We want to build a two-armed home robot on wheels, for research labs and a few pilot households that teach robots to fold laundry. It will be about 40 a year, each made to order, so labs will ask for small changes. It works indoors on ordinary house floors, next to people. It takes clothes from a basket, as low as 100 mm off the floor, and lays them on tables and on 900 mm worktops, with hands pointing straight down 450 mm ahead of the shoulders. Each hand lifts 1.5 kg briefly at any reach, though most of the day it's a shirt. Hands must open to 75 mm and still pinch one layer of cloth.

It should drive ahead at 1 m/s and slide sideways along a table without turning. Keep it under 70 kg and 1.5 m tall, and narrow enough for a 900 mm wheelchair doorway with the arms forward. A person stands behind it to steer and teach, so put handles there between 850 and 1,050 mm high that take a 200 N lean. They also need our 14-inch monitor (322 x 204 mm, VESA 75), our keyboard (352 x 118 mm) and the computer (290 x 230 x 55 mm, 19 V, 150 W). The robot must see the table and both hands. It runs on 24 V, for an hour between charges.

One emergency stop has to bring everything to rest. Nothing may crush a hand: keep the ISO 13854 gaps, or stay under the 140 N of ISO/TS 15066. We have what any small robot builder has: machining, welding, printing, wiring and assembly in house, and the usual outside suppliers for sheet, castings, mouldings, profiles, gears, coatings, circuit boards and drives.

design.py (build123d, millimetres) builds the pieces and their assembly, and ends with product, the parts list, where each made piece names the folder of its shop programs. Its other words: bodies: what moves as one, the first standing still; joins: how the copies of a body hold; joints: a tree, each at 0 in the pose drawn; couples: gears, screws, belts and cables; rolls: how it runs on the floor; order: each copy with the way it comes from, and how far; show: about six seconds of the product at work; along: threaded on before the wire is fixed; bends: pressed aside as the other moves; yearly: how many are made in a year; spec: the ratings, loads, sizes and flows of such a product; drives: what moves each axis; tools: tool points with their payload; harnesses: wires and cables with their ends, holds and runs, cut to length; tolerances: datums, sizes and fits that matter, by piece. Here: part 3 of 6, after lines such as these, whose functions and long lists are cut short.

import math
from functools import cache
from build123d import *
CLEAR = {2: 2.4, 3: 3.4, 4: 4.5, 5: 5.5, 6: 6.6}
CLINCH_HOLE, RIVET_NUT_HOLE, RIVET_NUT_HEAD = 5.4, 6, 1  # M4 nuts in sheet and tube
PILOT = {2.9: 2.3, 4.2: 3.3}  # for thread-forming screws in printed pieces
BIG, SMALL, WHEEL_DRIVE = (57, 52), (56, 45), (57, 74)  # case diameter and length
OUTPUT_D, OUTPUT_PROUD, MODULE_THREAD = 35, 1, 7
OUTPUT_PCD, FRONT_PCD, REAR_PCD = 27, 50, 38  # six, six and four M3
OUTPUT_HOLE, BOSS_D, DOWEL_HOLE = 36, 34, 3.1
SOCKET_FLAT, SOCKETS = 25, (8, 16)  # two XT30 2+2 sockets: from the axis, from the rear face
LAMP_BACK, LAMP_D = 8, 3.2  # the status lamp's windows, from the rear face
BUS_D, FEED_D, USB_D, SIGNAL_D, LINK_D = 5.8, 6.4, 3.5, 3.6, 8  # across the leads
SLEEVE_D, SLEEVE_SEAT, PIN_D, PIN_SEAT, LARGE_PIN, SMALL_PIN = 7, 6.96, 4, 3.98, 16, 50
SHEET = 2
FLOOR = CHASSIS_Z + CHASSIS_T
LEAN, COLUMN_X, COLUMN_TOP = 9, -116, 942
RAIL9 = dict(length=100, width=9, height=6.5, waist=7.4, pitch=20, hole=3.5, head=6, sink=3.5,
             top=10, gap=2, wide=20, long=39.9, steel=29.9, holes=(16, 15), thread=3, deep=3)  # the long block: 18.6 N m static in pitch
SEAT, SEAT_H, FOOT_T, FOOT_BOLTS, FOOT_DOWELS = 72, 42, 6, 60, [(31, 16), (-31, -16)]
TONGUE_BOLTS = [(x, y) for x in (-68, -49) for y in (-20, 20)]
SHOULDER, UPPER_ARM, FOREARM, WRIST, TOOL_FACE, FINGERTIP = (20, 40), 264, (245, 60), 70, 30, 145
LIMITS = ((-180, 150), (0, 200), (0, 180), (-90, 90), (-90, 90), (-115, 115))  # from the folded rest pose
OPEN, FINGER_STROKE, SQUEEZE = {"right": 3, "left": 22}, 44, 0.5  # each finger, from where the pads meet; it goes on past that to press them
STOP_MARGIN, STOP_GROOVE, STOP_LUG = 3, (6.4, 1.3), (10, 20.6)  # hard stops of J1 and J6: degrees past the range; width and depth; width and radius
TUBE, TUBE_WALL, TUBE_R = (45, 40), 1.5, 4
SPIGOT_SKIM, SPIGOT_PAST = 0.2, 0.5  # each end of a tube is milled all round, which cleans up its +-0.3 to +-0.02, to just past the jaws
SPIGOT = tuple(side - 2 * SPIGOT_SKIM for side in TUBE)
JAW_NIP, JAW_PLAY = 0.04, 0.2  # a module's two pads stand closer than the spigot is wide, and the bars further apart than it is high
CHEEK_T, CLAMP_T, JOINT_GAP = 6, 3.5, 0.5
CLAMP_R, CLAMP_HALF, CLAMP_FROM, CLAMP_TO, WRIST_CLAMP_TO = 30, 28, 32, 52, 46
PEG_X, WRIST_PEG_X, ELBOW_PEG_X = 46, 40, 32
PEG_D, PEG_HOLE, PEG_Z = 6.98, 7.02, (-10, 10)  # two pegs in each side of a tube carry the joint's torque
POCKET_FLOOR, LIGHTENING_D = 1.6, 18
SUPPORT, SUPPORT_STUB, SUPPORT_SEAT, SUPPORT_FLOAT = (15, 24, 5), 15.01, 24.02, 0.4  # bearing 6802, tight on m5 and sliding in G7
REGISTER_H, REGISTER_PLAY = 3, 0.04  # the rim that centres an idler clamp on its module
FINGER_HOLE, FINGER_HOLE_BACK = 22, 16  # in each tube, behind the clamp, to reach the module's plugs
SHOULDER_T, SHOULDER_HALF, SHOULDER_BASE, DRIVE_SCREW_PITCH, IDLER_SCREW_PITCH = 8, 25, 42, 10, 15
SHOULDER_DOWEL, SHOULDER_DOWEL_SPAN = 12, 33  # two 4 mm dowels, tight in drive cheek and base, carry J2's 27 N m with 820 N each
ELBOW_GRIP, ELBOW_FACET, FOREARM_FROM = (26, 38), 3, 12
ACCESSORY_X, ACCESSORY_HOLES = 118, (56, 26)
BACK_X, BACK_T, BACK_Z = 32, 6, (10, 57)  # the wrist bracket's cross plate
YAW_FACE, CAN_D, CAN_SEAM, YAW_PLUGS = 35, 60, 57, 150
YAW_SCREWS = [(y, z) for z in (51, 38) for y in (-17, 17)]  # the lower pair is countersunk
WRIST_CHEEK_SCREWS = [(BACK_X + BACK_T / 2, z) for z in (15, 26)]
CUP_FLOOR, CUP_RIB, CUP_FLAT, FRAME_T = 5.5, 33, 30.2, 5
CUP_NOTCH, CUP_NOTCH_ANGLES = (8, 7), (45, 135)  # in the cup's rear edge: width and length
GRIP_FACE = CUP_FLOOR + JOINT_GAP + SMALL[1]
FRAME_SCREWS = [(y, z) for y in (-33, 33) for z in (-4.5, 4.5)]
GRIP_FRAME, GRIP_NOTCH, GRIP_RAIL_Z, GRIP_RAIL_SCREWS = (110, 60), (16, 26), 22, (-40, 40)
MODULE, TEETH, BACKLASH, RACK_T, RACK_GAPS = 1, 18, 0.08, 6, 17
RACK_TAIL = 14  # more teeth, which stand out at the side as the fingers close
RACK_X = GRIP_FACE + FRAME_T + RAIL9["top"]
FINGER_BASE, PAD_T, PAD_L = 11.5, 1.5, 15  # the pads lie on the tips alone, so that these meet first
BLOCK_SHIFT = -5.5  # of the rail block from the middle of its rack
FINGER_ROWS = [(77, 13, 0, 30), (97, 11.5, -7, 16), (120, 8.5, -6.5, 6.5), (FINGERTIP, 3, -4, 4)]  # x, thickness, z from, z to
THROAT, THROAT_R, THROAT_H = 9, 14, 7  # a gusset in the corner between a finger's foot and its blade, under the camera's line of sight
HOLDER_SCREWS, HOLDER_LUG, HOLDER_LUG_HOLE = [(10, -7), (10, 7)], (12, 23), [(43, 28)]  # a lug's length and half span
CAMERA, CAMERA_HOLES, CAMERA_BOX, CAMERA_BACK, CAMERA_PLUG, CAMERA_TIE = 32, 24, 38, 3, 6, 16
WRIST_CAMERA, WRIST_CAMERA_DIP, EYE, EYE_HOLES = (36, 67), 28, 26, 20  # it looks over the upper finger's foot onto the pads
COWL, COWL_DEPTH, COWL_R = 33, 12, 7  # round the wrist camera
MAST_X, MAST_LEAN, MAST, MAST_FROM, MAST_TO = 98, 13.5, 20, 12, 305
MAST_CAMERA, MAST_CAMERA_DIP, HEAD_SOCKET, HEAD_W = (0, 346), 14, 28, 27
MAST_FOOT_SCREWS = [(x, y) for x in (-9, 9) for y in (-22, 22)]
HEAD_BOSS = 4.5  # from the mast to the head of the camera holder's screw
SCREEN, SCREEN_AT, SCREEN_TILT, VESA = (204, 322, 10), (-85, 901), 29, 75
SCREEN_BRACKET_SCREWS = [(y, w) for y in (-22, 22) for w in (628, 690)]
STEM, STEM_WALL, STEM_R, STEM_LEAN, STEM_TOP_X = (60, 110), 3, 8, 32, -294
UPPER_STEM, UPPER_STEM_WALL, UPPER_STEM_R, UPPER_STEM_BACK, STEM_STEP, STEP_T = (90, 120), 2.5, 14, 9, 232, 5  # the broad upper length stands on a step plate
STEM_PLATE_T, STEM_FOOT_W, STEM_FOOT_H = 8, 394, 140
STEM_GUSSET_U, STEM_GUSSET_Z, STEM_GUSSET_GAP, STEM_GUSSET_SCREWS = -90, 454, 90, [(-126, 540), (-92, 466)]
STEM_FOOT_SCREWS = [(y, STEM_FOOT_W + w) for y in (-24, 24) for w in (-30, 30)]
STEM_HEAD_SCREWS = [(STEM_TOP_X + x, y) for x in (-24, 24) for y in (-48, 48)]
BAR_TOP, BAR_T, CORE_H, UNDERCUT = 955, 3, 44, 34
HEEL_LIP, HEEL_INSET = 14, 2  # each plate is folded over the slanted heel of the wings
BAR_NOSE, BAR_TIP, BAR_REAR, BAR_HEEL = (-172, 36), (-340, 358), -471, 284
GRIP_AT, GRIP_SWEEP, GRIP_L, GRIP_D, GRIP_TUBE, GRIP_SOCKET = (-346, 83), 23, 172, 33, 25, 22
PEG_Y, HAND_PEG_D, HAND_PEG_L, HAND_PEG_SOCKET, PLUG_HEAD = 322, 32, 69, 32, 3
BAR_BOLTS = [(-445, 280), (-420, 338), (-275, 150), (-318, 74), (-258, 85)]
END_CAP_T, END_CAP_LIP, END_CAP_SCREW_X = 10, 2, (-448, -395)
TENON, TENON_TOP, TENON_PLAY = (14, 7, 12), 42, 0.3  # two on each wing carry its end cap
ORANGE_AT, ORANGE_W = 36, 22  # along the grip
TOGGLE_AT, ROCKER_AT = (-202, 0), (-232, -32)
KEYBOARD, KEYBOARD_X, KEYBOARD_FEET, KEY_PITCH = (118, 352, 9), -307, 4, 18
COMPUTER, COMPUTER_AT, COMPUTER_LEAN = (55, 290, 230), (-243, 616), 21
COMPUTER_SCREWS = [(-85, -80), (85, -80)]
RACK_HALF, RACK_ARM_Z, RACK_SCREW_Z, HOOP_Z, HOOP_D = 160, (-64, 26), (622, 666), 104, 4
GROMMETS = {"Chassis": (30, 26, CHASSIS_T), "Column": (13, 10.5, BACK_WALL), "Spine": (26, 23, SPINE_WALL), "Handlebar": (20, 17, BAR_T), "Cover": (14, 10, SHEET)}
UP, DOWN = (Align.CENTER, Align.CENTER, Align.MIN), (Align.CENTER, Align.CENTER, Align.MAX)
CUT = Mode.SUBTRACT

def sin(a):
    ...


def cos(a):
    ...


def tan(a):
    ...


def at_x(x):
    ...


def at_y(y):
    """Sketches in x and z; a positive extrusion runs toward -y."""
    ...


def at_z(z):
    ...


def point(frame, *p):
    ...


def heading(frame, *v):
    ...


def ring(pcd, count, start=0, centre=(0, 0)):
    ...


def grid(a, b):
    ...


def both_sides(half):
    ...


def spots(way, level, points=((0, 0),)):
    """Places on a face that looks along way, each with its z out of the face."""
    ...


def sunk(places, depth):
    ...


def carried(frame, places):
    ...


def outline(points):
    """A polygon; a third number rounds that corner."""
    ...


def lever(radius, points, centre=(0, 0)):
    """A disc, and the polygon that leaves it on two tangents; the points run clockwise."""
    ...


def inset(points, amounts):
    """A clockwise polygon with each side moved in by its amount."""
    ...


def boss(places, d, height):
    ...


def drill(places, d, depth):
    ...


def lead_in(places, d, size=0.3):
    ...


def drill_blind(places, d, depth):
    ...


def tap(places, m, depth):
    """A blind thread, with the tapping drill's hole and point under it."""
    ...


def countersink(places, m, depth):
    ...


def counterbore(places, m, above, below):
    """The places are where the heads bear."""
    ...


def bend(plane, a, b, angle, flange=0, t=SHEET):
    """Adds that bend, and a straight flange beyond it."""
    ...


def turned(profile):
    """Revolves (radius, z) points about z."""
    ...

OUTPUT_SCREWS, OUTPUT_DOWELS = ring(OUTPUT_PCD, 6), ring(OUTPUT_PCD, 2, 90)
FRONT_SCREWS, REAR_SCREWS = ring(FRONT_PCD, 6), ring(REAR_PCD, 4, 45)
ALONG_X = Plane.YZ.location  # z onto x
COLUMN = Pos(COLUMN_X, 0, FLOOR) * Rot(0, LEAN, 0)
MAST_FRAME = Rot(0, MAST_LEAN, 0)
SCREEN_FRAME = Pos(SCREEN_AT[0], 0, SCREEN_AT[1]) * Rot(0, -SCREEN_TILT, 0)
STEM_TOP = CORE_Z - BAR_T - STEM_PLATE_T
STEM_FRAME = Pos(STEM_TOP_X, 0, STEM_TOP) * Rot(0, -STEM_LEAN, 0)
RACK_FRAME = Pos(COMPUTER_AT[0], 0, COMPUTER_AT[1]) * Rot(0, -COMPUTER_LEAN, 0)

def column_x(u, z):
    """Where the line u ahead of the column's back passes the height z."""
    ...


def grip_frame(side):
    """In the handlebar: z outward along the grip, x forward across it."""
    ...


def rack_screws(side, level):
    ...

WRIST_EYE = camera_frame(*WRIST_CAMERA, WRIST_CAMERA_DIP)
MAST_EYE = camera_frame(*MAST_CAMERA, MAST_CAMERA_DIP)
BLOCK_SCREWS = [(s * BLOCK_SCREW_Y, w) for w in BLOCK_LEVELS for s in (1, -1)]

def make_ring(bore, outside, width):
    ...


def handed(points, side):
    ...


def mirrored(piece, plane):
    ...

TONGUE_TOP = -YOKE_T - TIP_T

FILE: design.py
@cache
def make_arm_seat():
    with BuildPart() as seat:
        with BuildSketch():
            RectangleRounded(SEAT, SEAT, 4)
        extrude(amount=-SEAT_H)
        with BuildSketch(at_z(TONGUE_TOP)):
            add(outline(both_sides([(0, SEAT / 2), (-SEAT / 2, SEAT / 2), (-77, 30, 4)])))
        extrude(amount=-SEAT_H - TONGUE_TOP)
        with BuildSketch():
            RectangleRounded(50, 50, 9)
        extrude(amount=-34, mode=CUT)
        counterbore(spots("-Z", TONGUE_TOP - 13, TONGUE_BOLTS), 6, SEAT_H + TONGUE_TOP - 13, 13)
        tap(spots("+Z", 0, grid(FOOT_BOLTS, FOOT_BOLTS)), 5, 12)
        drill(spots("+Z", 0, FOOT_DOWELS), PIN_SEAT, 8)
    return seat.part


@cache
def make_arm_foot():
    with BuildPart() as foot:
        with BuildSketch():
            RectangleRounded(SEAT, SEAT, 4)
        extrude(amount=FOOT_T)
        drill(spots("+Z", FOOT_T, grid(FOOT_BOLTS, FOOT_BOLTS)), CLEAR[5], FOOT_T)
        drill(spots("+Z", FOOT_T, FOOT_DOWELS), 4.05, FOOT_T)
        countersink(spots("-Z", 0, REAR_SCREWS), 3, FOOT_T)
        drill(spots("+Z", FOOT_T), 22, FOOT_T)
        drill(spots("+Z", FOOT_T, ring(41, 4)), 13, FOOT_T)
    return foot.part


FORK_INSIDE = BIG[1] / 2 + CLAMP_T + JOINT_GAP  # half the gap between shoulder or elbow cheeks
FORK_OUTSIDE = FORK_INSIDE + CHEEK_T
WRIST_INSIDE = SMALL[1] / 2 + CLAMP_T + JOINT_GAP
WRIST_OUTSIDE = WRIST_INSIDE + CHEEK_T
HEAD_SINK = 3.5
DRIVE_SCREWS, IDLER_SCREWS = ([(k * pitch, (SHOULDER_T + STOP_GROOVE[1]) / 2) for k in (-1, 0, 1)] for pitch in (DRIVE_SCREW_PITCH, IDLER_SCREW_PITCH))
SHOULDER_DOWELS = [(s * SHOULDER_DOWEL_SPAN / 2, SHOULDER_T / 2) for s in (1, -1)]
STOP_SCREW = ring(FRONT_PCD, 1, -90)  # in the case of J1; at the middle of the range the shoulder's pin stands opposite
STOP_PIN = ring(FRONT_PCD, 1, 90 - sum(LIMITS[0]) / 2)


def drive_hub(inside, centre=(0, 0)):
    """On a right-hand cheek: the boss that is dowelled and screwed to a module's output."""
    reach = CLAMP_T + JOINT_GAP - OUTPUT_PROUD
    boss(spots("+Y", -inside, [centre]), BOSS_D, reach)
    counterbore(spots("-Y", -inside - CHEEK_T + HEAD_SINK, ring(OUTPUT_PCD, 6, 0, centre)), 3, HEAD_SINK, CHEEK_T + reach - HEAD_SINK)
    drill(spots("+Y", reach - inside, ring(OUTPUT_PCD, 2, 90, centre)), DOWEL_HOLE, CHEEK_T + reach)
    drill(spots("+Y", reach - inside, [centre]), LIGHTENING_D, CHEEK_T + reach - POCKET_FLOOR)


def bearing_seat(inside, centre=(0, 0), relieved=True):
    """On a left-hand cheek: the seat in which the outer ring of the 6802 floats."""
    mouth = spots("-Y", inside, [centre])
    drill(mouth, SUPPORT_SEAT, SUPPORT[2] + SUPPORT_FLOAT)
    drill(mouth, SUPPORT[1] - 3, CHEEK_T)
    lead_in(mouth, SUPPORT_SEAT)
    if relieved:
        with Locations(*sunk(mouth, CHEEK_T - POCKET_FLOOR)):
            add(make_ring(30, 43, CHEEK_T - POCKET_FLOOR), mode=CUT)


@cache
def make_shoulder_base():
    with BuildPart() as base:
        with BuildSketch():
            RectangleRounded(SHOULDER_BASE, 2 * FORK_INSIDE, 1.5)
        extrude(amount=SHOULDER_T)
        counterbore(spots("+Z", 5, OUTPUT_SCREWS), 3, SHOULDER_T - 5, 5)
        drill(spots("-Z", 0, OUTPUT_DOWELS), DOWEL_HOLE, 3)
        drill(spots("+Z", SHOULDER_T), LIGHTENING_D, SHOULDER_T)
        add(make_ring(FRONT_PCD - STOP_GROOVE[0], FRONT_PCD + STOP_GROOVE[0], STOP_GROOVE[1]), mode=CUT)  # the stop screw's head runs here
        drill(spots("+Z", SHOULDER_T, STOP_PIN), PIN_SEAT, SHOULDER_T)
        tap(spots("+Y", FORK_INSIDE, IDLER_SCREWS), 4, 7.5)
        tap(spots("-Y", -FORK_INSIDE, DRIVE_SCREWS), 4, 11.2)
        drill_blind(dowels := spots("-Y", -FORK_INSIDE, SHOULDER_DOWELS), PIN_SEAT, SHOULDER_DOWEL - CHEEK_T + 0.5)
        lead_in(dowels, PIN_SEAT)
    return base.part


def shoulder_cheek(side):
    with BuildPart() as cheek:
        with BuildSketch(at_y(side * FORK_INSIDE)):
            add(lever(25, [(SHOULDER_HALF, -1, 3), (-SHOULDER_HALF, -1, 2), (-SHOULDER_HALF, 14, 5)], SHOULDER))
        extrude(amount=-side * CHEEK_T)
        if side > 0:  # plain holes, so that it centres on its bearing before the screws are tightened
            drill(spots("+Y", FORK_OUTSIDE, IDLER_SCREWS), CLEAR[4], CHEEK_T)
            bearing_seat(FORK_INSIDE, SHOULDER)
        else:
            drill(spots("-Y", -FORK_OUTSIDE, DRIVE_SCREWS), CLEAR[4], CHEEK_T)
            drill(dowels := spots("-Y", -FORK_OUTSIDE, SHOULDER_DOWELS), PIN_SEAT, CHEEK_T)
            lead_in(dowels, PIN_SEAT)
            drive_hub(FORK_INSIDE, SHOULDER)
    return cheek.part


@cache
def make_shoulder_drive_cheek():
    return shoulder_cheek(-1)


@cache
def make_shoulder_idler_cheek():
    return shoulder_cheek(1)


# ================================================================ arm: links
JAW_SCREW_Z, JAW_SPLIT, JAW_GRIP = TUBE[1] / 2 + 4, 0.25, 19
JAW_W = 12


def jaw_screws(x, z=0):
    return spots("-Y", -JAW_GRIP, [(x, z + s * JAW_SCREW_Z) for s in (1, -1)])


def tube_jaw(side, inside, outside, x0, x1, peg, z=0, nip=0):
    """Half a clamp round a tube's spigot: a pad with two pegs on its side, and a bar over and under it. The bars of two halves never meet, so their screws load the pads."""
    def block(z0, z1, y):
        if y < inside:
            extrude(at_y(side * inside).location * outline([(x0, z + z0), (x1, z + z0), (x1, z + z1), (x0, z + z1)]), inside - y, (0, -side, 0))

    pad, bar = (SPIGOT[0] - nip) / 2, (SPIGOT[1] + JAW_PLAY) / 2
    block(-CLAMP_HALF, CLAMP_HALF, pad)
    block(bar, CLAMP_HALF, JAW_SPLIT)
    block(-CLAMP_HALF, -bar, JAW_SPLIT)
    boss(spots("-Y" if side > 0 else "+Y", side * pad, [(peg, z + up) for up in PEG_Z]), PEG_D, TUBE_WALL)
    if side > 0:
        tap(sunk(jaw_screws(peg, z), JAW_GRIP + JAW_SPLIT), 3, 7.5)
    else:
        counterbore(jaw_screws(peg, z), 3, outside - JAW_GRIP, JAW_GRIP)


def half_clamp(side, module, end, peg):
    """Holds one face of a joint module and one side of the tube, which runs off along +x."""
    inside = module[1] / 2
    outside = inside + CLAMP_T
    with BuildPart() as clamp:
        with BuildSketch(at_y(side * inside)):
            add(lever(CLAMP_R, [(CLAMP_FROM, CLAMP_HALF), (end, CLAMP_HALF), (end, -CLAMP_HALF), (CLAMP_FROM, -CLAMP_HALF)]))
        extrude(amount=-side * CLAMP_T)
        tube_jaw(side, inside, outside, end - JAW_W, end, peg, nip=JAW_NIP)
        if side > 0:
            boss(spots("+Y", outside), SUPPORT[0] + 2.5, JOINT_GAP)
            boss(spots("+Y", outside), SUPPORT_STUB, JOINT_GAP + SUPPORT[2])
            chamfer(clamp.edges().group_by(Axis.Y)[-1], 0.3)
            countersink(spots("+Y", outside, REAR_SCREWS), 3, CLAMP_T)
            drill(spots("-Y", inside), 10, CLAMP_T + JOINT_GAP + SUPPORT[2])
            drill(spots("-Y", inside, ring(REAR_PCD, 4)), 15, CLAMP_T - POCKET_FLOOR)
            with BuildSketch(at_y(inside)):
                Circle(CLAMP_R)
                Circle((module[0] + REGISTER_PLAY) / 2, mode=CUT)
            extrude(amount=REGISTER_H)
            lead_in(spots("-Y", inside - REGISTER_H), module[0] + REGISTER_PLAY)
        else:
            drill(spots("-Y", -outside), OUTPUT_HOLE, CLAMP_T)
            countersink(spots("-Y", -outside, FRONT_SCREWS), 3, CLAMP_T)
    return clamp.part


@cache
def make_drive_clamp():
    return half_clamp(-1, BIG, CLAMP_TO, PEG_X)


@cache
def make_idler_clamp():
    return half_clamp(1, BIG, CLAMP_TO, PEG_X)


@cache
def make_wrist_drive_clamp():
    return half_clamp(-1, SMALL, WRIST_CLAMP_TO, WRIST_PEG_X)


@cache
def make_wrist_idler_clamp():
    return half_clamp(1, SMALL, WRIST_CLAMP_TO, WRIST_PEG_X)


def tube_section():
    with BuildSketch() as section:
        RectangleRounded(*TUBE, TUBE_R)
        RectangleRounded(TUBE[0] - 2 * TUBE_WALL, TUBE[1] - 2 * TUBE_WALL, TUBE_R - TUBE_WALL, mode=CUT)
    return section.sketch


def spigot(end, jaw):
    """Skims the tube from its end to past the jaw's far edge."""
    with BuildSketch() as skin:
        Rectangle(TUBE[0] + 2, TUBE[1] + 2)
        RectangleRounded(*SPIGOT, TUBE_R - SPIGOT_SKIM, mode=CUT)
    extrude(at_x(end).location * skin.sketch, abs(jaw - end) + SPIGOT_PAST, (math.copysign(1, jaw - end), 0, 0), mode=CUT)


UPPER_ARM_ENDS = [(CLAMP_FROM, CLAMP_TO), (UPPER_ARM - CLAMP_FROM, UPPER_ARM - CLAMP_TO)]  # of the tube, and of its jaw
FOREARM_ENDS = [(FOREARM_FROM, ELBOW_GRIP[1]), (FOREARM[0] - CLAMP_FROM, FOREARM[0] - WRIST_CLAMP_TO)]
LEAD_SLOT, SHOULDER_SLOT, ELBOW_SLOT, WRIST_SLOT = (30, 14), (112, 0), (152, -5), (126, -3)  # the leads' plugs pass these
UPPER_ARM_HOLES = spots("-Z", -TUBE[1] / 2, [(CLAMP_TO + FINGER_HOLE_BACK, 0), (UPPER_ARM - CLAMP_TO - FINGER_HOLE_BACK, 0)])
FOREARM_HOLES = spots("-Z", -TUBE[1] / 2, [(FOREARM[0] - WRIST_CLAMP_TO - FINGER_HOLE_BACK, 0)])
ACCESSORY_SCREWS = spots("+Y", TUBE[0] / 2, [(ACCESSORY_X + x, z) for x, z in grid(*ACCESSORY_HOLES)])  # they close four threads for light accessories


def lead_slot(face, centre):
    extrude(face.location * Pos(*centre) * outline([(*grid(*LEAD_SLOT)[k], 3.5) for k in (0, 1, 3, 2)]), TUBE_WALL, both=True, mode=CUT)


@cache
def make_upper_arm_tube():
    with BuildPart() as tube:
        with BuildSketch(at_x(CLAMP_FROM)):
            add(tube_section())
        extrude(amount=UPPER_ARM - 2 * CLAMP_FROM)
        for ends in UPPER_ARM_ENDS:
            spigot(*ends)
        drill(spots("+Y", TUBE[0] / 2, [(x, z) for x in (PEG_X, UPPER_ARM - PEG_X) for z in PEG_Z]), PEG_HOLE, TUBE[0])
        lead_slot(at_y(-TUBE[0] / 2), SHOULDER_SLOT)
        lead_slot(at_z(TUBE[1] / 2), ELBOW_SLOT)
        drill(UPPER_ARM_HOLES, FINGER_HOLE, TUBE_WALL)
    return tube.part


@cache
def make_forearm_tube():
    with BuildPart() as tube:
        with BuildSketch(at_x(FOREARM_FROM)):
            add(tube_section())
        extrude(amount=FOREARM[0] - CLAMP_FROM - FOREARM_FROM)
        for ends in FOREARM_ENDS:
            spigot(*ends)
        drill(spots("+Y", TUBE[0] / 2, [(x, z) for x in (ELBOW_PEG_X, FOREARM[0] - WRIST_PEG_X) for z in PEG_Z]), PEG_HOLE, TUBE[0])
        drill(ACCESSORY_SCREWS, 3, TUBE_WALL)
        drill(sunk(ACCESSORY_SCREWS, TUBE[0] - TUBE_WALL), CLEAR[3], TUBE_WALL)
        lead_slot(at_z(-TUBE[1] / 2), WRIST_SLOT)
        drill(FOREARM_HOLES, FINGER_HOLE, TUBE_WALL)
    return tube.part


ELBOW_TOP = FOREARM[1] + CLAMP_HALF
ELBOW_SLANT = [(-2, ELBOW_TOP - 16), (13, ELBOW_TOP)]


def elbow_cheek(side):
    x0, x1 = ELBOW_GRIP
    low = FOREARM[1] - CLAMP_HALF
    a, b = (Vector(x, side * FORK_OUTSIDE, z) for x, z in ELBOW_SLANT)
    with BuildPart() as cheek:
        with BuildSketch(at_y(side * FORK_INSIDE)):
            add(lever(25, [*[(*p, 8) for p in ELBOW_SLANT], (x1, ELBOW_TOP), (x1, low - 3, 4)]))
        extrude(amount=-side * CHEEK_T)
        with BuildSketch(Plane((a + b) / 2, (0, 1, 0), b - a)):  # a facet on the slant's outer edge
            RegularPolygon(ELBOW_FACET, 4)
        extrude(amount=(b - a).length, both=True, mode=CUT)
        with BuildSketch(at_y(side * FORK_INSIDE)):  # lightening pocket
            add(outline([(-14, 24, 5.5), (1, 70, 5.5), (14, 84, 5.5), (25, 84, 5.5), (25, 24, 5.5)]))
        extrude(amount=-side * (CHEEK_T - POCKET_FLOOR), mode=CUT)
        tube_jaw(side, FORK_INSIDE, FORK_OUTSIDE, x0, x1, ELBOW_PEG_X, FOREARM[1])
        (bearing_seat if side > 0 else drive_hub)(FORK_INSIDE)
    return cheek.part


@cache
def make_elbow_drive_cheek():
    return elbow_cheek(-1)


@cache
def make_elbow_idler_cheek():
    return elbow_cheek(1)


# ================================================================ arm: wrist
def wrist_arm():
    return lever(19, [(BACK_X - 2, 31), (BACK_X + BACK_T, 31), (BACK_X + BACK_T, -8, 5)])


@cache
def make_wrist_bracket():
    with BuildPart() as bracket:
        with BuildSketch(at_y(-WRIST_INSIDE)):
            add(wrist_arm())
        extrude(amount=CHEEK_T)
        with BuildSketch(at_x(BACK_X)):
            add(outline([(-WRIST_OUTSIDE, BACK_Z[0]), (WRIST_INSIDE, BACK_Z[0]), (WRIST_INSIDE, BACK_Z[1]), (-WRIST_OUTSIDE, BACK_Z[1])]))
        extrude(amount=BACK_T)
        fillet(bracket.edges().filter_by(Axis.Y).sort_by_distance((BACK_X, -WRIST_INSIDE - 3, 31))[0], 1.6)
        drive_hub(WRIST_INSIDE)
        drill(spots("-X", BACK_X, YAW_SCREWS[:2]), CLEAR[3], BACK_T)
        countersink(spots("-X", BACK_X, YAW_SCREWS[2:]), 3, BACK_T)
        drill(spots("-X", BACK_X, [(0, 24)]), 20, BACK_T)
        tap(spots("+Y", WRIST_INSIDE, WRIST_CHEEK_SCREWS), 3, 7.5)
    return bracket.part


@cache
def make_wrist_cheek():
    with BuildPart() as cheek:
        with BuildSketch(at_y(WRIST_OUTSIDE)):
            add(wrist_arm())
        extrude(amount=CHEEK_T)
        bearing_seat(WRIST_INSIDE, relieved=False)
        drill(spots("+Y", WRIST_OUTSIDE, WRIST_CHEEK_SCREWS), CLEAR[3], CHEEK_T)
    return cheek.part


YAW_FLOOR = YAW_FACE + OUTPUT_PROUD
CAN_TOP, CAN_LID, CAN_BORE = YAW_FLOOR + SMALL[1], 2, SMALL[0] + 0.3
YAW_CASE_SCREWS = ring(FRONT_PCD, 6, 90)


@cache
def make_yaw_housing():
    back = BACK_X + BACK_T - WRIST
    with BuildPart() as housing:
        with BuildSketch(at_z(YAW_FLOOR - CLAMP_T)) as plan:
            Circle(CAN_D / 2)
            add(outline(both_sides([(back, 24, 2), (0, 24)])))
            fillet(plan.vertices().filter_by(lambda v: abs(abs(v.Y) - 24) < 0.01 and v.X > back + 5), 6)
        extrude(amount=CAN_SEAM - YAW_FLOOR + CLAMP_T)
        drill(spots("+Z", CAN_SEAM), CAN_BORE, CAN_SEAM - YAW_FLOOR)
        lead_in(spots("+Z", CAN_SEAM), CAN_BORE)
        drill(spots("+Z", YAW_FLOOR), OUTPUT_HOLE, CLAMP_T)
        countersink(spots("-Z", YAW_FLOOR - CLAMP_T, YAW_CASE_SCREWS), 3, CLAMP_T)
        tap(spots("-X", back, YAW_SCREWS), 3, 5)
    return housing.part


@cache
def make_yaw_cap():
    rim, top = CAN_SEAM + 0.4, CAN_TOP + CAN_LID
    with BuildPart() as cap:
        turned([(CAN_BORE / 2, rim), (CAN_D / 2, rim), (CAN_D / 2, top - 1), (CAN_D / 2 - 1, top), (0, top), (0, CAN_TOP), (CAN_BORE / 2, CAN_TOP)])
        drill(spots("+Z", top, REAR_SCREWS), CLEAR[3], CAN_LID)
        with BuildSketch(at_y(CAN_D / 2)), Locations((0, rim)):  # the plugs' window
            RectangleRounded(24, 40, 3.5)
        extrude(amount=8, mode=CUT)
    return cap.part


@cache
def make_roll_bracket():
    front, under = TOOL_FACE - OUTPUT_PROUD, SMALL[0] / 2 + 0.3
    top = YAW_FLOOR - CLAMP_T - JOINT_GAP
    with BuildSketch() as track:  # the cup's lug runs in it, and meets its ends
        Circle(STOP_LUG[1] + 0.4)
        turn = LIMITS[5][1] + STOP_MARGIN
        apex = -STOP_LUG[0] / 2 / sin(turn)
        add(outline([(0, apex), (CAN_D * sin(turn), apex + CAN_D * cos(turn)), (-CAN_D * sin(turn), apex + CAN_D * cos(turn))]), mode=CUT)
        fillet(track.vertices().group_by(Axis.Y)[0], 1.6)
        Circle(OUTPUT_HOLE / 2)
    with BuildPart() as bracket:
        with BuildSketch(at_x(front)):
            add(lever(CAN_D / 2, [(-19, top), (19, top)]))
            add(track.sketch, mode=CUT)
        extrude(amount=CLAMP_T)
        with BuildSketch(at_z(under)):
            add(lever(19, [(front, 19), (front, -19)]))
        extrude(amount=top - under)
        boss(spots("+Z", top), BOSS_D, YAW_FACE - top)
        countersink(spots("+X", front + CLAMP_T, YAW_CASE_SCREWS), 3, CLAMP_T)
        countersink(spots("-Z", under, OUTPUT_SCREWS), 3, YAW_FACE - under)
        drill(spots("+Z", YAW_FACE, OUTPUT_DOWELS), DOWEL_HOLE, 3)
    return bracket.part


ROLL_REAR = TOOL_FACE - OUTPUT_PROUD - SMALL[1]
GUARD_SCREWS = [p for p in REAR_SCREWS if p[1] < 0]
GUARD_HALF, GUARD_FRONT, GUARD_R = 17.5, 8, 9
GUARD_Z, TIE_TONGUE, TIE_Z = -44, (3.4, 5), -47


@cache
def make_plug_guard():
    """Shields the roll module's plugs from the table; each lead is tied to a tongue beside it."""
    with BuildPart() as guard:
        with BuildSketch(at_x(ROLL_REAR - 3)):
            half = [(9.5, -25, 6), (9.5, -9.5, 3.5), (GUARD_HALF, -9.5, 3.5), (GUARD_HALF, GUARD_Z, GUARD_R)]  # an ear for each screw
            add(outline([*half, *handed(half, -1)[::-1]]))
        extrude(amount=GUARD_FRONT - ROLL_REAR + 3)
        with BuildSketch(Plane.XZ):
            add(outline([(ROLL_REAR - 3, 0), (ROLL_REAR, 0), (ROLL_REAR, -26), (GUARD_FRONT, -26, 2), (GUARD_FRONT, GUARD_Z, 4), (ROLL_REAR - 3, GUARD_Z, 5)]))
        extrude(amount=CAN_D, both=True, mode=Mode.INTERSECT)
        with BuildSketch(at_z(GUARD_Z)):
            add(outline(both_sides([(ROLL_REAR, 12, 1), (GUARD_FRONT + 5, 12)])))
        extrude(amount=-GUARD_Z, mode=CUT)
        with Locations(*[(ROLL_REAR + x + s * (BUS_D + TIE_TONGUE[0]) / 2, 0, GUARD_Z) for x, s in zip(SOCKETS, (-1, 1))]):
            Box(TIE_TONGUE[0], 25, 4, align=UP)
            Box(*TIE_TONGUE, 2 * (GUARD_Z - TIE_Z), align=DOWN)
        drill(spots("-X", ROLL_REAR - 3, GUARD_SCREWS), CLEAR[3], 3)
    return guard.part


# ================================================================ gripper; x = 0 is the tool face
CUP_BACK = CLAMP_T + JOINT_GAP - OUTPUT_PROUD
LAMP_X = CUP_FLOOR + JOINT_GAP + LAMP_BACK
LAMPS = spots("-Y", -CAN_D / 2, [(LAMP_X, 0)]) + spots("+Y", CAN_D / 2, [(LAMP_X, 0)])  # over the windows of the module's status lamp
RACK_SCREWS = [(x + BLOCK_SHIFT, y) for x, y in grid(*RAIL9["holes"])]


@cache
def make_gripper_cup():
    def section(lugs):
        with BuildSketch() as sketch:
            add(lever(CAN_D / 2, [(10, -CUP_FLAT), (-10, -CUP_FLAT)]))  # a flat for the tie mount
            add(outline([(-12, 0), (-12, CUP_RIB, 1), (12, CUP_RIB, 1), (12, 0)]))
            if lugs:
                RectangleRounded(75, 22, 3)
            fillet(sketch.vertices().filter_by(lambda v: abs(math.hypot(v.X, v.Y) - CAN_D / 2) < 0.01 and abs(v.Y) > 5 and v.Y > -15), 6.5)
        return sketch.sketch

    with BuildPart() as cup:
        with BuildSketch(Plane.YZ) as hub:  # with the lug that stops J6
            Circle(BOSS_D / 2)
            Rectangle(STOP_LUG[0], CAN_D, align=(Align.CENTER, Align.MIN))
            Circle(STOP_LUG[1], mode=Mode.INTERSECT)
            fillet(hub.vertices().filter_by(lambda v: v.Y > 1), 1.6)
        extrude(amount=CUP_BACK)
        with BuildSketch(at_x(CUP_BACK)):
            add(section(False))
        extrude(amount=GRIP_FACE - CUP_BACK)
        with BuildSketch(at_x(GRIP_FACE)):
            add(section(True))
        extrude(amount=-9)
        drill(spots("+X", GRIP_FACE), CAN_BORE, GRIP_FACE - CUP_FLOOR)
        lead_in(spots("+X", GRIP_FACE), CAN_BORE)
        countersink(spots("+X", CUP_FLOOR, OUTPUT_SCREWS), 3, CUP_FLOOR)
        drill(spots("-X", 0, OUTPUT_DOWELS), DOWEL_HOLE, 3)
        drill(spots("-X", 0), LIGHTENING_D, CUP_FLOOR)
        drill(spots("+X", GRIP_FACE, FRAME_SCREWS), 3, 9)
        drill(spots("+Z", CUP_RIB, HOLDER_SCREWS), 3, 8)
        drill(LAMPS, LAMP_D, 4)
        with BuildSketch(at_x(CUP_BACK)), Locations(*[Rot(0, 0, a) * Pos(CAN_D / 2, 0) for a in CUP_NOTCH_ANGLES]):
            RectangleRounded(CUP_NOTCH[0], CUP_NOTCH[0], 2)
        extrude(amount=CUP_NOTCH[1], mode=CUT)
        with BuildSketch(at_z(-CUP_FLAT)), Locations((CUP_FLOOR + JOINT_GAP + sum(SOCKETS) / 2, 0)):  # the plugs' window
            RectangleRounded(18, 25, 3.5)
        extrude(amount=8, mode=CUT)
    return cup.part


@cache
def make_gripper_frame():
    with BuildPart() as frame:
        with BuildSketch():
            RectangleRounded(*GRIP_FRAME, 6)
            Circle(OUTPUT_HOLE / 2, mode=CUT)
            with GridLocations(GRIP_FRAME[0], 0, 2, 1):  # open between the rails' ends
                RectangleRounded(2 * GRIP_NOTCH[0], GRIP_NOTCH[1], 6, mode=CUT)
        extrude(amount=FRAME_T)
        countersink(spots("+Z", FRAME_T, [p for p in YAW_CASE_SCREWS if abs(p[0]) > 1]), 3, FRAME_T)
        drill(spots("+Z", FRAME_T, FRAME_SCREWS), CLEAR[3], FRAME_T)
        drill(spots("+Z", FRAME_T, [(x, s * GRIP_RAIL_Z) for x in GRIP_RAIL_SCREWS for s in (1, -1)]), 3, FRAME_T)
    return frame.part


PITCH_R = MODULE * TEETH / 2
PINION_FLANGE, PINION_NECK, PINION_W, PINION_PINS = 3, 15, RACK_T + 1, ring(9.2, 2)
PINION_FROM = RACK_X - GRIP_FACE - OUTPUT_PROUD - 0.5


@cache
def make_pinion_hub():
    with BuildPart() as hub:
        Cylinder(OUTPUT_D / 2, PINION_FLANGE, align=UP)
        Cylinder(PINION_NECK / 2, PINION_FROM, align=UP)
        countersink(spots("+Z", PINION_FLANGE, OUTPUT_SCREWS), 3, PINION_FLANGE)
        drill(spots("+Z", PINION_FLANGE, OUTPUT_DOWELS), DOWEL_HOLE, PINION_FLANGE)
        drill(spots("+Z", PINION_FROM, PINION_PINS), 2.98, 6)
        tap(spots("+Z", PINION_FROM), 3, 6.5)
    return hub.part


@cache
def make_pinion():
    base, root, tip = PITCH_R * cos(20), PITCH_R - 1.25 * MODULE, PITCH_R + MODULE

    def flank(r, s):
        pressure = math.acos(min(base / r, 1))
        a = (math.pi * MODULE / 2 - BACKLASH) / (2 * PITCH_R) + tan(20) - math.radians(20) - math.tan(pressure) + pressure
        return r * math.cos(a), s * r * math.sin(a)

    radii = [base + (tip - base) * k / 4 for k in range(5)]
    with BuildSketch() as tooth:
        with BuildLine():
            for s in (1, -1):
                Spline(*[flank(r, s) for r in radii])
            Line(flank(tip, 1), flank(tip, -1))
            Polyline(flank(base, 1), flank(root - 0.5, 1), flank(root - 0.5, -1), flank(base, -1))
        make_face()
    with BuildPart() as pinion:
        with BuildSketch():
            Circle(root)
            with PolarLocations(0, TEETH):
                add(tooth.sketch)
        extrude(amount=PINION_W)
        drill(spots("+Z", PINION_W), CLEAR[3], PINION_W)
        drill(spots("+Z", PINION_W, PINION_PINS), 3.04, PINION_W)
    return pinion.part

@cache
def make_rack(toothed=True):
    """It lies on its rail block, and its teeth point toward -y."""
    line, step = PITCH_R - GRIP_RAIL_Z, math.pi * MODULE
    half, gap = (RACK_GAPS + 1) * step / 2 - 1, step / 4 + BACKLASH / 2
    tail = -half - RACK_TAIL * step
    with BuildPart() as rack:
        with BuildSketch():
            add(outline([(tail, line - MODULE), (half, line - MODULE), (half, -5, 2), (11, -2, 5), (11, 11, 2), (BLOCK_SHIFT - 12, 11, 2), (BLOCK_SHIFT - 12, -5, 5), (tail, -5, 2)]))
            wide, narrow = gap + MODULE * tan(20), gap - 1.25 * MODULE * tan(20)
            space = outline([(-wide, line - MODULE), (wide, line - MODULE), (narrow, line + 1.25 * MODULE), (-narrow, line + 1.25 * MODULE)])
            if toothed:
                with Locations((-RACK_TAIL * step / 2, 0)), GridLocations(step, 0, RACK_GAPS + RACK_TAIL, 1):
                    add(space, mode=CUT)
        extrude(amount=RACK_T)
        drill(spots("+Z", RACK_T, RACK_SCREWS), CLEAR[3], RACK_T)
    return rack.part


FINGER_FACE = FINGER_STROKE / 2 + PAD_T  # from the middle of its rack
FINGER_SCREWS = [(y, GRIP_RAIL_Z + z) for y, z in RACK_SCREWS]


@cache
def make_finger():
    root = RACK_X + RACK_T
    with BuildPart() as finger:
        for x, thick, low, high in FINGER_ROWS:
            with BuildSketch(at_x(x)):
                add(outline([(FINGER_FACE, low), (FINGER_FACE + thick, low + 1), (FINGER_FACE + thick, high - 1), (FINGER_FACE, high)]))
        loft(ruled=True)
        with BuildSketch(at_z(GRIP_RAIL_Z - 11)):
            add(outline([(root, BLOCK_SHIFT - 12), (root + FINGER_BASE, BLOCK_SHIFT - 12), (root + FINGER_BASE, FINGER_FACE - 1.5, 2), (root + 15, FINGER_FACE + 1), (root + 15, FINGER_FACE + 10), (root, FINGER_FACE + 13)]))
        extrude(amount=22)
        with BuildSketch(at_z(GRIP_RAIL_Z - 11)), Locations((root + FINGER_BASE, FINGER_FACE)):
            add(outline([(-1, -2 * THROAT), (0, -2 * THROAT), (0, -THROAT, THROAT_R), (THROAT + 1, 1), (-1, 1)]))
        extrude(amount=THROAT_H)
        drill(spots("+X", root + FINGER_BASE, FINGER_SCREWS), CLEAR[3], FINGER_BASE)
        drill(spots("-Y", FINGER_FACE, [(FINGERTIP - 2 * PAD_L, 0)]), 2, FINGER_ROWS[1][1])
    return finger.part


@cache
def make_finger_pad():
    (knuckle, *_, wide), (*_, narrow) = FINGER_ROWS[-2:]
    with BuildPart() as pad:
        with BuildSketch():
            add(outline(both_sides([(FINGERTIP - back, narrow - 0.5 + back * (wide - narrow) / (FINGERTIP - knuckle)) for back in (PAD_L, 0)])))
        extrude(amount=PAD_T)
    return pad.part


def camera_box(eye):
    """The open-fronted box in which a board camera sits."""
    extrude(eye * Pos(0, 0, -CAMERA_BACK) * outline([(*p, 3) for p in ring(CAMERA_BOX * math.sqrt(2), 4, 45)]), CAMERA_BACK + 16)
    with Locations(eye):
        Box(CAMERA + 0.6, CAMERA + 0.6, 30, align=UP, mode=CUT)
        with Locations((0, CAMERA_PLUG, 0)):
            Box(11, 7, CAMERA_BACK, align=DOWN, mode=CUT)
    drill(carried(eye, spots("+Z", 0, grid(CAMERA_HOLES, CAMERA_HOLES))), CLEAR[2], CAMERA_BACK)


@cache
def make_camera_holder():
    """A round-shouldered cowl that grows out of a saddle over the cup's rib."""
    def seen(up, ahead):
        p = point(WRIST_EYE, 0, up, ahead)
        return p.X, p.Z

    top, room, (lug, half), front = CUP_RIB + 4, EYE / 2 + 0.3, HOLDER_LUG, GRIP_FACE - 2
    heel = seen(-COWL / 2 - 2, -CAMERA_BACK)
    sill = seen(-room, (seen(-room, 0)[1] - top) / sin(WRIST_CAMERA_DIP))
    with BuildPart() as cowl:
        with BuildSketch(Plane.XZ):
            add(outline([(heel[0], CUP_RIB), (*heel, 8), (*seen(COWL / 2, -CAMERA_BACK), 3), (*seen(COWL / 2, COWL_DEPTH), 2), (front - 9, top + 7, 9), (front - 2, CUP_RIB)]))
        extrude(amount=COWL, both=True)
        with BuildSketch(Plane(WRIST_EYE)):
            add(outline([(-COWL / 2, -60), (COWL / 2, -60), (COWL / 2, COWL / 2 + 0.2, COWL_R), (-COWL / 2, COWL / 2 + 0.2, COWL_R)]))
        extrude(amount=60, both=True, mode=Mode.INTERSECT)
    with BuildPart() as holder:
        with BuildSketch(at_x(5)):
            add(outline([(-half, 20.5), (-half, top, 9), (half, top, 9), (half, 20.5), (half - 1, 21), (12.6, 28.5), (12.3, CUP_RIB), (-12.3, CUP_RIB), (-12.6, 28.5), (1 - half, 21)]))
            Circle(CAN_D / 2 + 0.3, mode=CUT)
        extrude(amount=front - 5)
        with BuildSketch(Plane.XZ):  # this leaves a round lug down each side of the cup
            add(outline([(0, 0), (0, CUP_RIB - 2), (front - lug - 3, CUP_RIB - 2, 4), (front - lug, 22.5, 4), (front + 0.5, 22.5, 5), (front + 0.5, top), (front + 5, top), (front + 5, 0)]))
        extrude(amount=COWL, both=True, mode=CUT)
        with BuildSketch():  # and narrows toward its tail
            add(outline(both_sides([(4, 14), (front - lug, half + 1), (front + 1, half + 1)])))
        extrude(amount=2 * top, mode=Mode.INTERSECT)
        add(cowl.part)
        with BuildSketch(Plane.XZ):
            add(outline([seen(-room, 0), seen(room, 0), seen(room, 40), (front + 20, top), sill]))
        extrude(amount=room, both=True, mode=CUT)
        with Locations(WRIST_EYE * Pos(0, CAMERA_PLUG, 0)):
            Box(11, 7, CAMERA_BACK, align=DOWN, mode=CUT)
        with BuildSketch(Plane(WRIST_EYE * ALONG_X)):  # a tongue behind the plug, to which the lead is tied
            seat = CAMERA_PLUG - USB_D / 2
            add(outline([(-3, -1), (2, -1), (2, -8), (seat, 4 - CAMERA_TIE), (seat, -3 - CAMERA_TIE, 1), (0.5, -3 - CAMERA_TIE, 1), (0.5, 2 - CAMERA_TIE)]))
        extrude(amount=3, both=True)
        drill(carried(WRIST_EYE, spots("+Z", 0, grid(EYE_HOLES, EYE_HOLES))), CLEAR[2], CAMERA_BACK)
        drill(spots("+Y", half, HOLDER_LUG_HOLE) + spots("-Y", -half, HOLDER_LUG_HOLE), 5, 2.5)
        drill(spots("+Z", top, HOLDER_SCREWS), CLEAR[3], 4)
    return holder.part


# ================================================================ mast
MAST_SLOT = [(10, -3.1), (8.2, -3.1), (8.2, -5.5), (6.6, -5.5), (3.9, -2.8), (3.9, 2.8), (6.6, 5.5), (8.2, 5.5), (8.2, 3.1), (10, 3.1), (10, 9), (9, 10)]
MAST_SECTION = [(x * cos(a) - y * sin(a), x * sin(a) + y * cos(a)) for a in (0, 90, 180, 270) for x, y in MAST_SLOT]  # 20 x 20, slot 6
HEAD_SCREW_Z = MAST_TO - HEAD_SOCKET / 2


@cache
def make_mast():
    with BuildPart() as mast:
        with BuildSketch():
            add(outline(MAST_SECTION))
            Circle(2.1, mode=CUT)
        extrude(amount=MAST_TO - MAST_FROM)
        drill(spots("-Z", 0), 5, 14)
    return mast.part


@cache
def make_slot_nut():
    with BuildPart() as nut:
        with BuildSketch():
            add(outline([(8.2, -5.2), (8.2, 5.2), (6.8, 5.2), (4.6, 3), (4.6, -3), (6.8, -5.2)]))
        extrude(amount=5, both=True)
        drill(spots("+X", 8.2), 4, 4)
    return nut.part


@cache
def make_mast_foot():
    with BuildPart() as foot:
        with BuildSketch(Plane(MAST_FRAME).offset(-6)):
            RectangleRounded(MAST + 8, MAST + 8, 3)
        extrude(amount=46)
        split(bisect_by=Plane.XY)
        with BuildSketch():
            RectangleRounded(32, 56, 4)
        extrude(amount=10)
        with Locations(MAST_FRAME * Pos(0, 0, MAST_FROM)):
            Box(MAST + 0.4, MAST + 0.4, 40, align=UP, mode=CUT)
        counterbore(carried(MAST_FRAME, spots("-Z", MAST_FROM - 5)), 5, 12, 5)
        drill(spots("+Z", 10, MAST_FOOT_SCREWS), CLEAR[4], 10)
    return foot.part


@cache
def make_mast_head():
    with BuildPart() as head:
        with BuildSketch(at_z(MAST_TO - HEAD_SOCKET)):
            RectangleRounded(HEAD_W, HEAD_W, 2)
        extrude(amount=HEAD_SOCKET + 4)
        with BuildSketch(at_z(MAST_TO + 4)):
            RectangleRounded(HEAD_W, HEAD_W, 2)
        with BuildSketch(Plane(point(MAST_EYE, 0, 0.5 - CAMERA_BOX / 2, 6.5), heading(MAST_EYE, 0, 0, 1), heading(MAST_EYE, 0, 1, 0))):
            RectangleRounded(18, CAMERA_BOX - 6, 2)
        loft(ruled=True)
        camera_box(MAST_EYE)
        with Locations((0, 0, MAST_TO)):
            Box(MAST + 0.4, MAST + 0.4, HEAD_SOCKET, align=DOWN, mode=CUT)
        boss(spots("+Y", MAST / 2, [(0, HEAD_SCREW_Z)]), 12, HEAD_BOSS)
        drill(spots("+Y", MAST / 2 + HEAD_BOSS, [(0, HEAD_SCREW_Z)]), CLEAR[4], HEAD_BOSS)
    return head.part


# ================================================================ rear station
BRACKET_T, BRACKET_HALF = 6, 54
VESA_SCREWS = carried(SCREEN_FRAME, spots("-Z", -BRACKET_T, grid(VESA, VESA)))


@cache
def make_screen_bracket():
    """In the column's frame."""
    def under(along, down=0):
        p = point(COLUMN.inverse() * SCREEN_FRAME, along, 0, -down)
        return p.X, p.Z

    low, high = SCREEN_BRACKET_SCREWS[0][1] - 18, under(52)[1]
    with BuildPart() as bracket:
        with BuildSketch(Plane.XZ):
            add(outline([(0, low), (-30, low, 6), under(-52, 12), under(-52), under(52), (0, high)]))
            add(outline([(-16, low + 24, 4), (-28, low + 24, 4), (-62, low + 72, 4), (-16, low + 100, 4)]), mode=CUT)
            add(outline([(*under(-26, 18), 4), (*under(46, 18), 4), (-16, low + 122, 4), (-74, low + 88, 4)]), mode=CUT)
        extrude(amount=BRACKET_HALF, both=True)
        with BuildSketch(Plane.XZ):
            add(outline([(-BRACKET_T, low), (-160, low), under(-70, BRACKET_T), under(52, BRACKET_T), (-BRACKET_T, high - 5)]))
        extrude(amount=BRACKET_HALF - 9, both=True, mode=CUT)
        screws = carried(COLUMN.inverse(), VESA_SCREWS)
        drill(screws, CLEAR[4], BRACKET_T)
        drill(sunk(screws, -250), 10, 250)  # for the driver
        drill(spots("-X", -BRACKET_T, SCREEN_BRACKET_SCREWS), CLEAR[4], BRACKET_T)
        drill(spots("+X", 0, BLOCK_SCREWS[4:]), 11, 3.5)
    return bracket.part


@cache
def make_stem():
    own = STEM_FRAME.inverse()
    with BuildPart() as stem:
        with BuildSketch(at_z(-STEM_STEP - STEP_T)):
            RectangleRounded(*STEM, STEM_R)
            RectangleRounded(STEM[0] - 2 * STEM_WALL, STEM[1] - 2 * STEM_WALL, STEM_R - STEM_WALL, mode=CUT)
        extrude(amount=-400)
        split(bisect_by=Plane(own * COLUMN * at_x(-STEM_PLATE_T).location), keep=Keep.BOTTOM)
        drill(carried(own, rack_screws(1, STEM[1] / 2) + rack_screws(-1, STEM[1] / 2)), RIVET_NUT_HOLE + 0.1, STEM_WALL)
    return stem.part


UPPER_STEM_FRAME = STEM_FRAME * Pos(-UPPER_STEM_BACK, 0, -STEM_STEP)


@cache
def make_upper_stem():
    with BuildPart() as stem:
        with BuildSketch():
            RectangleRounded(*UPPER_STEM, UPPER_STEM_R)
            RectangleRounded(*[side - 2 * UPPER_STEM_WALL for side in UPPER_STEM], UPPER_STEM_R - UPPER_STEM_WALL, mode=CUT)
        extrude(amount=400)
        split(bisect_by=Plane(UPPER_STEM_FRAME.inverse() * Pos(0, 0, STEM_TOP)), keep=Keep.BOTTOM)
    return stem.part


@cache
def make_stem_step():
    with BuildPart() as step:
        with BuildSketch():
            RectangleRounded(UPPER_STEM[0] + 8, UPPER_STEM[1] + 8, UPPER_STEM_R + 4)
            with Locations((UPPER_STEM_BACK, 0)):
                RectangleRounded(STEM[0] - 16, STEM[1] - 16, STEM_R, mode=CUT)
        extrude(amount=-STEP_T)
    return step.part


@cache
def make_stem_foot():
    with BuildPart() as foot:
        with BuildSketch():
            RectangleRounded(STEM[1] + 16, STEM_FOOT_H, 6)
        extrude(amount=STEM_PLATE_T)
        drill(spots("+Z", STEM_PLATE_T, [(y, w - STEM_FOOT_W) for y, w in STEM_FOOT_SCREWS]), 6, STEM_PLATE_T)
    return foot.part


@cache
def make_stem_gusset():
    def under_stem(u):
        heel = STEM_TOP_X - STEM[0] / 2 / cos(STEM_LEAN) + (STEM_TOP - FLOOR) * tan(STEM_LEAN)
        z = FLOOR + (heel - column_x(u, FLOOR)) / (tan(LEAN) + tan(STEM_LEAN))
        return column_x(u, z), z

    with BuildPart() as gusset:
        with BuildSketch(Plane.XZ):
            add(outline([*[(column_x(u, STEM_GUSSET_Z), STEM_GUSSET_Z, 3) for u in (-STEM_PLATE_T, STEM_GUSSET_U)], under_stem(STEM_GUSSET_U), under_stem(-STEM_PLATE_T)]))
        extrude(amount=STEM_WALL / 2, both=True)
        drill(spots("+Y", STEM_WALL / 2, STEM_GUSSET_SCREWS), CLEAR[4], STEM_WALL)
    return gusset.part


@cache
def make_stem_head():
    with BuildPart() as head:
        with BuildSketch(), Locations((-UPPER_STEM_BACK / cos(STEM_LEAN), 0)):
            RectangleRounded(116, UPPER_STEM[1] + 10, UPPER_STEM_R)
        extrude(amount=STEM_PLATE_T)
        drill(spots("+Z", STEM_PLATE_T, [(x - STEM_TOP_X, y) for x, y in STEM_HEAD_SCREWS]), 6, STEM_PLATE_T)
    return head.part


def by_grip(across, along):
    return tuple(point(grip_frame(1), across, 0, along))[:2]


def bar_corners(setback):
    """The left half of the handlebar, with its front edge set back: the centre's corners, and the wing's."""
    nose, tip = Vector(BAR_NOSE) - Vector(setback, 0), Vector(BAR_TIP) - Vector(setback, 0)
    start, across = Vector(GRIP_AT), Vector(cos(GRIP_SWEEP), sin(GRIP_SWEEP))
    seam = by_grip((nose - start).cross(tip - nose).Z / across.cross(tip - nose).Z, 0)
    centre = [(nose.X, nose.Y), seam, by_grip(-20, 0)]
    wing = [seam, (tip.X, tip.Y), (BAR_REAR, tip.Y), (BAR_REAR, BAR_HEEL), by_grip(-30, GRIP_L), by_grip(53, GRIP_L), by_grip(66, 0)]
    return centre, wing


HEEL = Plane((BAR_REAR, BAR_HEEL), Vector(by_grip(-30, GRIP_L)) - Vector(BAR_REAR, BAR_HEEL), (0, 0, 1)).location  # x along the left heel, y into the wing
HEEL_L = math.dist((BAR_REAR, BAR_HEEL), by_grip(-30, GRIP_L))
END_CAP_TOP, END_CAP_SCREWS = CORE_H + BAR_T + END_CAP_LIP, [(x, BAR_TIP[1] + TENON[1] / 2) for x in END_CAP_SCREW_X]


def bar_plate(setback, fold):
    centre, wing = bar_corners(setback)
    wing = inset(wing[::-1], [0, 0, HEEL_INSET, 0, 0, 0, 0])[::-1]
    extrude(outline(both_sides([(*p, 2) for p in (centre[0], *wing[1:], centre[2])])), BAR_T, (0, 0, 1))
    a, b, c, d = both_sides([tuple(point(HEEL, x, HEEL_INSET, 0))[:2] for x in (HEEL_L - BAR_T, BAR_T)])
    for edge in ((a, b), (c, d)):
        bend(Plane.XY, *edge, fold, HEEL_LIP - 2 * BAR_T, BAR_T)
    drill(spots("+Z", BAR_T, both_sides(BAR_BOLTS)), CLEAR[4], BAR_T)


@cache
def make_handlebar_top():
    with BuildPart() as plate:
        bar_plate(0, -90)
        drill(spots("+Z", BAR_T, [TOGGLE_AT]), 6.2, BAR_T)
        with Locations(ROCKER_AT):
            Box(19.1, 12.8, BAR_T, align=UP, mode=CUT)
    return plate.part


BAR_LEAD_HOLE = (-232, 0)


@cache
def make_handlebar_bottom():
    with BuildPart() as plate:
        bar_plate(UNDERCUT, 90)
        drill(spots("+Z", BAR_T, STEM_HEAD_SCREWS), CLEAR[6], BAR_T)
        drill(spots("+Z", BAR_T, [BAR_LEAD_HOLE]), GROMMETS["Handlebar"][0], BAR_T)
    return plate.part


def core(low, high, solid, bolts):
    """A walled frame between the handlebar's plates, left full in the given areas and round the bolts."""
    def between(wall):
        return [Pos(0, 0, z) * outline(inset(corners[::-1], [wall] * len(corners))) for z, corners in ((0, low), (CORE_H, high))]

    with BuildPart() as room:
        loft(between(3.5), ruled=True)
        for area in solid:
            extrude(outline(area), CORE_H, (0, 0, 1), mode=CUT)
        for x, y in bolts:
            drill(spots("+Z", CORE_H, [(x, y)]), 12, CORE_H)
            with Locations((x + (30 if x > STEM_TOP_X else -30), y, 0)):  # a rib to the wall
                Box(60, 3, CORE_H, align=UP, mode=CUT)
    loft(between(0), ruled=True)
    add(room.part, mode=CUT)
    drill(spots("+Z", CORE_H, bolts), PILOT[4.2], CORE_H)


@cache
def make_centre_core():
    socket = [by_grip(-22, 1), by_grip(17, 1), by_grip(17, -GRIP_SOCKET - 3), by_grip(-22, -GRIP_SOCKET - 3)]
    with BuildPart() as centre:
        core(both_sides(bar_corners(UNDERCUT)[0]), both_sides(bar_corners(0)[0]), [socket, [(x, -y) for x, y in socket]], both_sides(BAR_BOLTS[3:]))
        drill([grip_frame(1), grip_frame(-1)], GRIP_TUBE + 0.3, GRIP_SOCKET)
    return centre.part


@cache
def make_left_wing_core():
    socket = [by_grip(-17, GRIP_L - 1), by_grip(17, GRIP_L - 1), by_grip(17, GRIP_L + GRIP_SOCKET + 3), by_grip(-17, GRIP_L + GRIP_SOCKET + 3)]
    deep = BAR_REAR + HAND_PEG_SOCKET + 3
    peg = [(BAR_REAR, PEG_Y - 20), (deep, PEG_Y - 20), (deep, BAR_TIP[1] - 11), (-388, BAR_TIP[1] - 11), (-388, BAR_TIP[1]), (BAR_REAR, BAR_TIP[1])]
    with BuildPart() as wing:
        core(bar_corners(UNDERCUT)[1], bar_corners(0)[1], [socket, peg], BAR_BOLTS[:3])
        drill([grip_frame(1) * Pos(0, 0, GRIP_L + GRIP_SOCKET)], GRIP_TUBE + 0.3, GRIP_SOCKET)
        drill(spots("-X", BAR_REAR, [(PEG_Y, CORE_H / 2)]), HAND_PEG_D + 0.3, HAND_PEG_SOCKET)
        with BuildSketch(at_y(BAR_TIP[1] + TENON[1])), Locations(*[(x, TENON_TOP - TENON[2] / 2) for x in END_CAP_SCREW_X]):
            RectangleRounded(TENON[0], TENON[2], 2)
        extrude(amount=TENON[1] + 1)
        drill(spots("+Z", TENON_TOP, END_CAP_SCREWS), PILOT[2.9], TENON[2])
        chamfer([wing.edges().sort_by_distance(point(HEEL, HEEL_L / 2, 0, z))[0] for z in (0, CORE_H)], HEEL_INSET)
        drill(carried(HEEL, spots("-Y", 0, [(8, CORE_H / 2 + z) for z in (-6, 6)])), CLEAR[3], 2)
    return wing.part


@cache
def make_right_wing_core():
    return mirrored(make_left_wing_core(), Plane.XZ)


@cache
def make_left_end_cap():
    low, high, outside = -BAR_T - END_CAP_LIP, END_CAP_TOP, at_y(BAR_TIP[1] + END_CAP_T)
    rim = [(BAR_REAR - 2, low), (BAR_REAR - 2, high), (BAR_TIP[0] + 6, high), (BAR_TIP[0] - UNDERCUT - 2, low)]
    with BuildPart() as cap:
        with BuildSketch(outside):
            add(outline([(*p, 3) for p in rim]))
        extrude(amount=END_CAP_T)
        with BuildSketch(outside):  # a sunk panel
            add(outline([(*p, 2) for p in inset(rim, [7] * 4)]))
        extrude(amount=1.5, mode=CUT)
        with Locations(*[(*p, TENON_TOP) for p in END_CAP_SCREWS]):
            Box(*[side + 2 * TENON_PLAY for side in TENON], align=DOWN, mode=CUT)
        drill(spots("+Z", high, END_CAP_SCREWS), CLEAR[3], high - TENON_TOP)
    return cap.part


@cache
def make_right_end_cap():
    return mirrored(make_left_end_cap(), Plane.XZ)


@cache
def make_grip_tube():
    return make_ring(GRIP_TUBE - 4, GRIP_TUBE, GRIP_L + 2 * GRIP_SOCKET - 1)


@cache
def make_grip():
    start, end = ORANGE_AT + ORANGE_W + 1, GRIP_L - 1
    ribs = [(GRIP_D / 2 - (k % 2), start + (end - start) * k / 24) for k in range(25)]
    with BuildPart() as grip:
        turned([(GRIP_TUBE / 2, start), *ribs, (GRIP_TUBE / 2, end)])
    return grip.part


@cache
def make_hand_peg():
    return make_ring(HAND_PEG_D - 6, HAND_PEG_D, HAND_PEG_L + HAND_PEG_SOCKET)


@cache
def make_peg_plug():
    r = HAND_PEG_D / 2
    with BuildPart() as plug:
        turned([(0, 0), (r - 5, 0), (r - 5, -12), (r - 3.8, -12), (r - 2.98, -10), (r - 2.98, 0), (r, 0), (r, PLUG_HEAD, 1.5), (0, PLUG_HEAD)])
    return plug.part


ORANGE_SCREW = spots("-Y", -6, [(-22, 0)])


@cache
def make_keyboard_clamp():
    """A drop-shaped collar on the grip tube, slit through its nose, with a shelf for the keyboard; y is up."""
    shelf = CORE_H / 2 + BAR_T + KEYBOARD_FEET
    with BuildPart() as clamp:
        with BuildSketch():
            add(lever(GRIP_TUBE / 2 + 4, [(-35, -10, 6), (-35, 9, 9), (-13, 18, 12), (-3, shelf, 3), (20, shelf, 2), (20, shelf - 5, 2)]))
            Circle(GRIP_TUBE / 2, mode=CUT)
            Rectangle(40, 1.5, align=(Align.MAX, Align.CENTER), mode=CUT)
        extrude(amount=ORANGE_W / 2, both=True)
        drill(sunk(ORANGE_SCREW, -12), 9, 12)
        drill(ORANGE_SCREW, CLEAR[4], 6)
        drill(ORANGE_SCREW, PILOT[4.2], 17.5)
    return clamp.part


HOOP_Y = COMPUTER[1] / 2 + HOOP_D / 2 + 0.5


@cache
def make_computer_rack():
    top, knee = COMPUTER[2] / 2, SHEET - COMPUTER[2] / 2
    with BuildPart() as rack:
        with BuildSketch(Plane.YZ):
            add(outline([(-RACK_HALF, knee - SHEET), (-RACK_HALF, top), (RACK_HALF, top), (RACK_HALF, knee - SHEET)]))
            with Locations((0, 68)):
                RectangleRounded(130, 62, 10, mode=CUT)
            with Locations((108, 15)):
                RectangleRounded(60, 130, 10, mode=CUT)
        extrude(amount=SHEET)
        bend(Plane.YZ, (RACK_HALF - 20, knee - SHEET), (20 - RACK_HALF, knee - SHEET), -90, COMPUTER[0] - 4)
        for s in (1, -1):
            bend(Plane.YZ, (s * RACK_HALF, s * (top - 4)), (s * RACK_HALF, s * (4 - top)), 90, 14)
        drill(spots("+X", SHEET, COMPUTER_SCREWS + [(s * HOOP_Y, HOOP_Z) for s in (1, -1)]), CLEAR[4], SHEET)
    return rack.part


@cache
def make_rack_arm():
    half, (low, high) = STEM[1] / 2 + RIVET_NUT_HEAD - SHEET, RACK_ARM_Z
    with BuildPart() as arm:
        with BuildSketch(at_x(SHEET)):
            add(outline([(-half, low), (-half, high), (half, high), (half, low)]))
        extrude(amount=SHEET)
        bend(at_x(SHEET), (half, high), (half, low), 90, 120)
        bend(at_x(SHEET), (-half, low), (-half, high), 90, 120)
        drill(carried(RACK_FRAME.inverse(), rack_screws(1, half + 2 * SHEET) + rack_screws(-1, half + 2 * SHEET)), CLEAR[4], SHEET)
    return arm.part


HOOP_BACK, HOOP_END, HOOP_R = -COMPUTER[0] - HOOP_D / 2, 10, 7


@cache
def make_hoop():
    with BuildPart() as hoop:
        with BuildLine():
            FilletPolyline((HOOP_END, HOOP_Y), (HOOP_BACK, HOOP_Y), (HOOP_BACK, -HOOP_Y), (HOOP_END, -HOOP_Y), radius=HOOP_R)
        with BuildSketch(at_x(HOOP_END)), Locations((HOOP_Y, 0)):
            Circle(HOOP_D / 2)
        sweep()
    return hoop.part


# ================================================================ where each copy goes, and in what order
PLACES, MOUNTS, BODIES = {}, {}, {"base": []}
JOINS, JOINTS, COUPLES, DRIVES, TOOLS = [], [], [], [], []
HERE = Location()


def numbers(v):
    return [round(c, 5) for c in v]


def new_copy(piece, body, place):
    PLACES.setdefault(piece, []).append(place)
    BODIES.setdefault(body, []).append(f"{piece}-{len(PLACES[piece])}")
    return BODIES[body][-1]


def join(kind, first, *others):
    JOINS.extend([other, first, kind] for other in others)
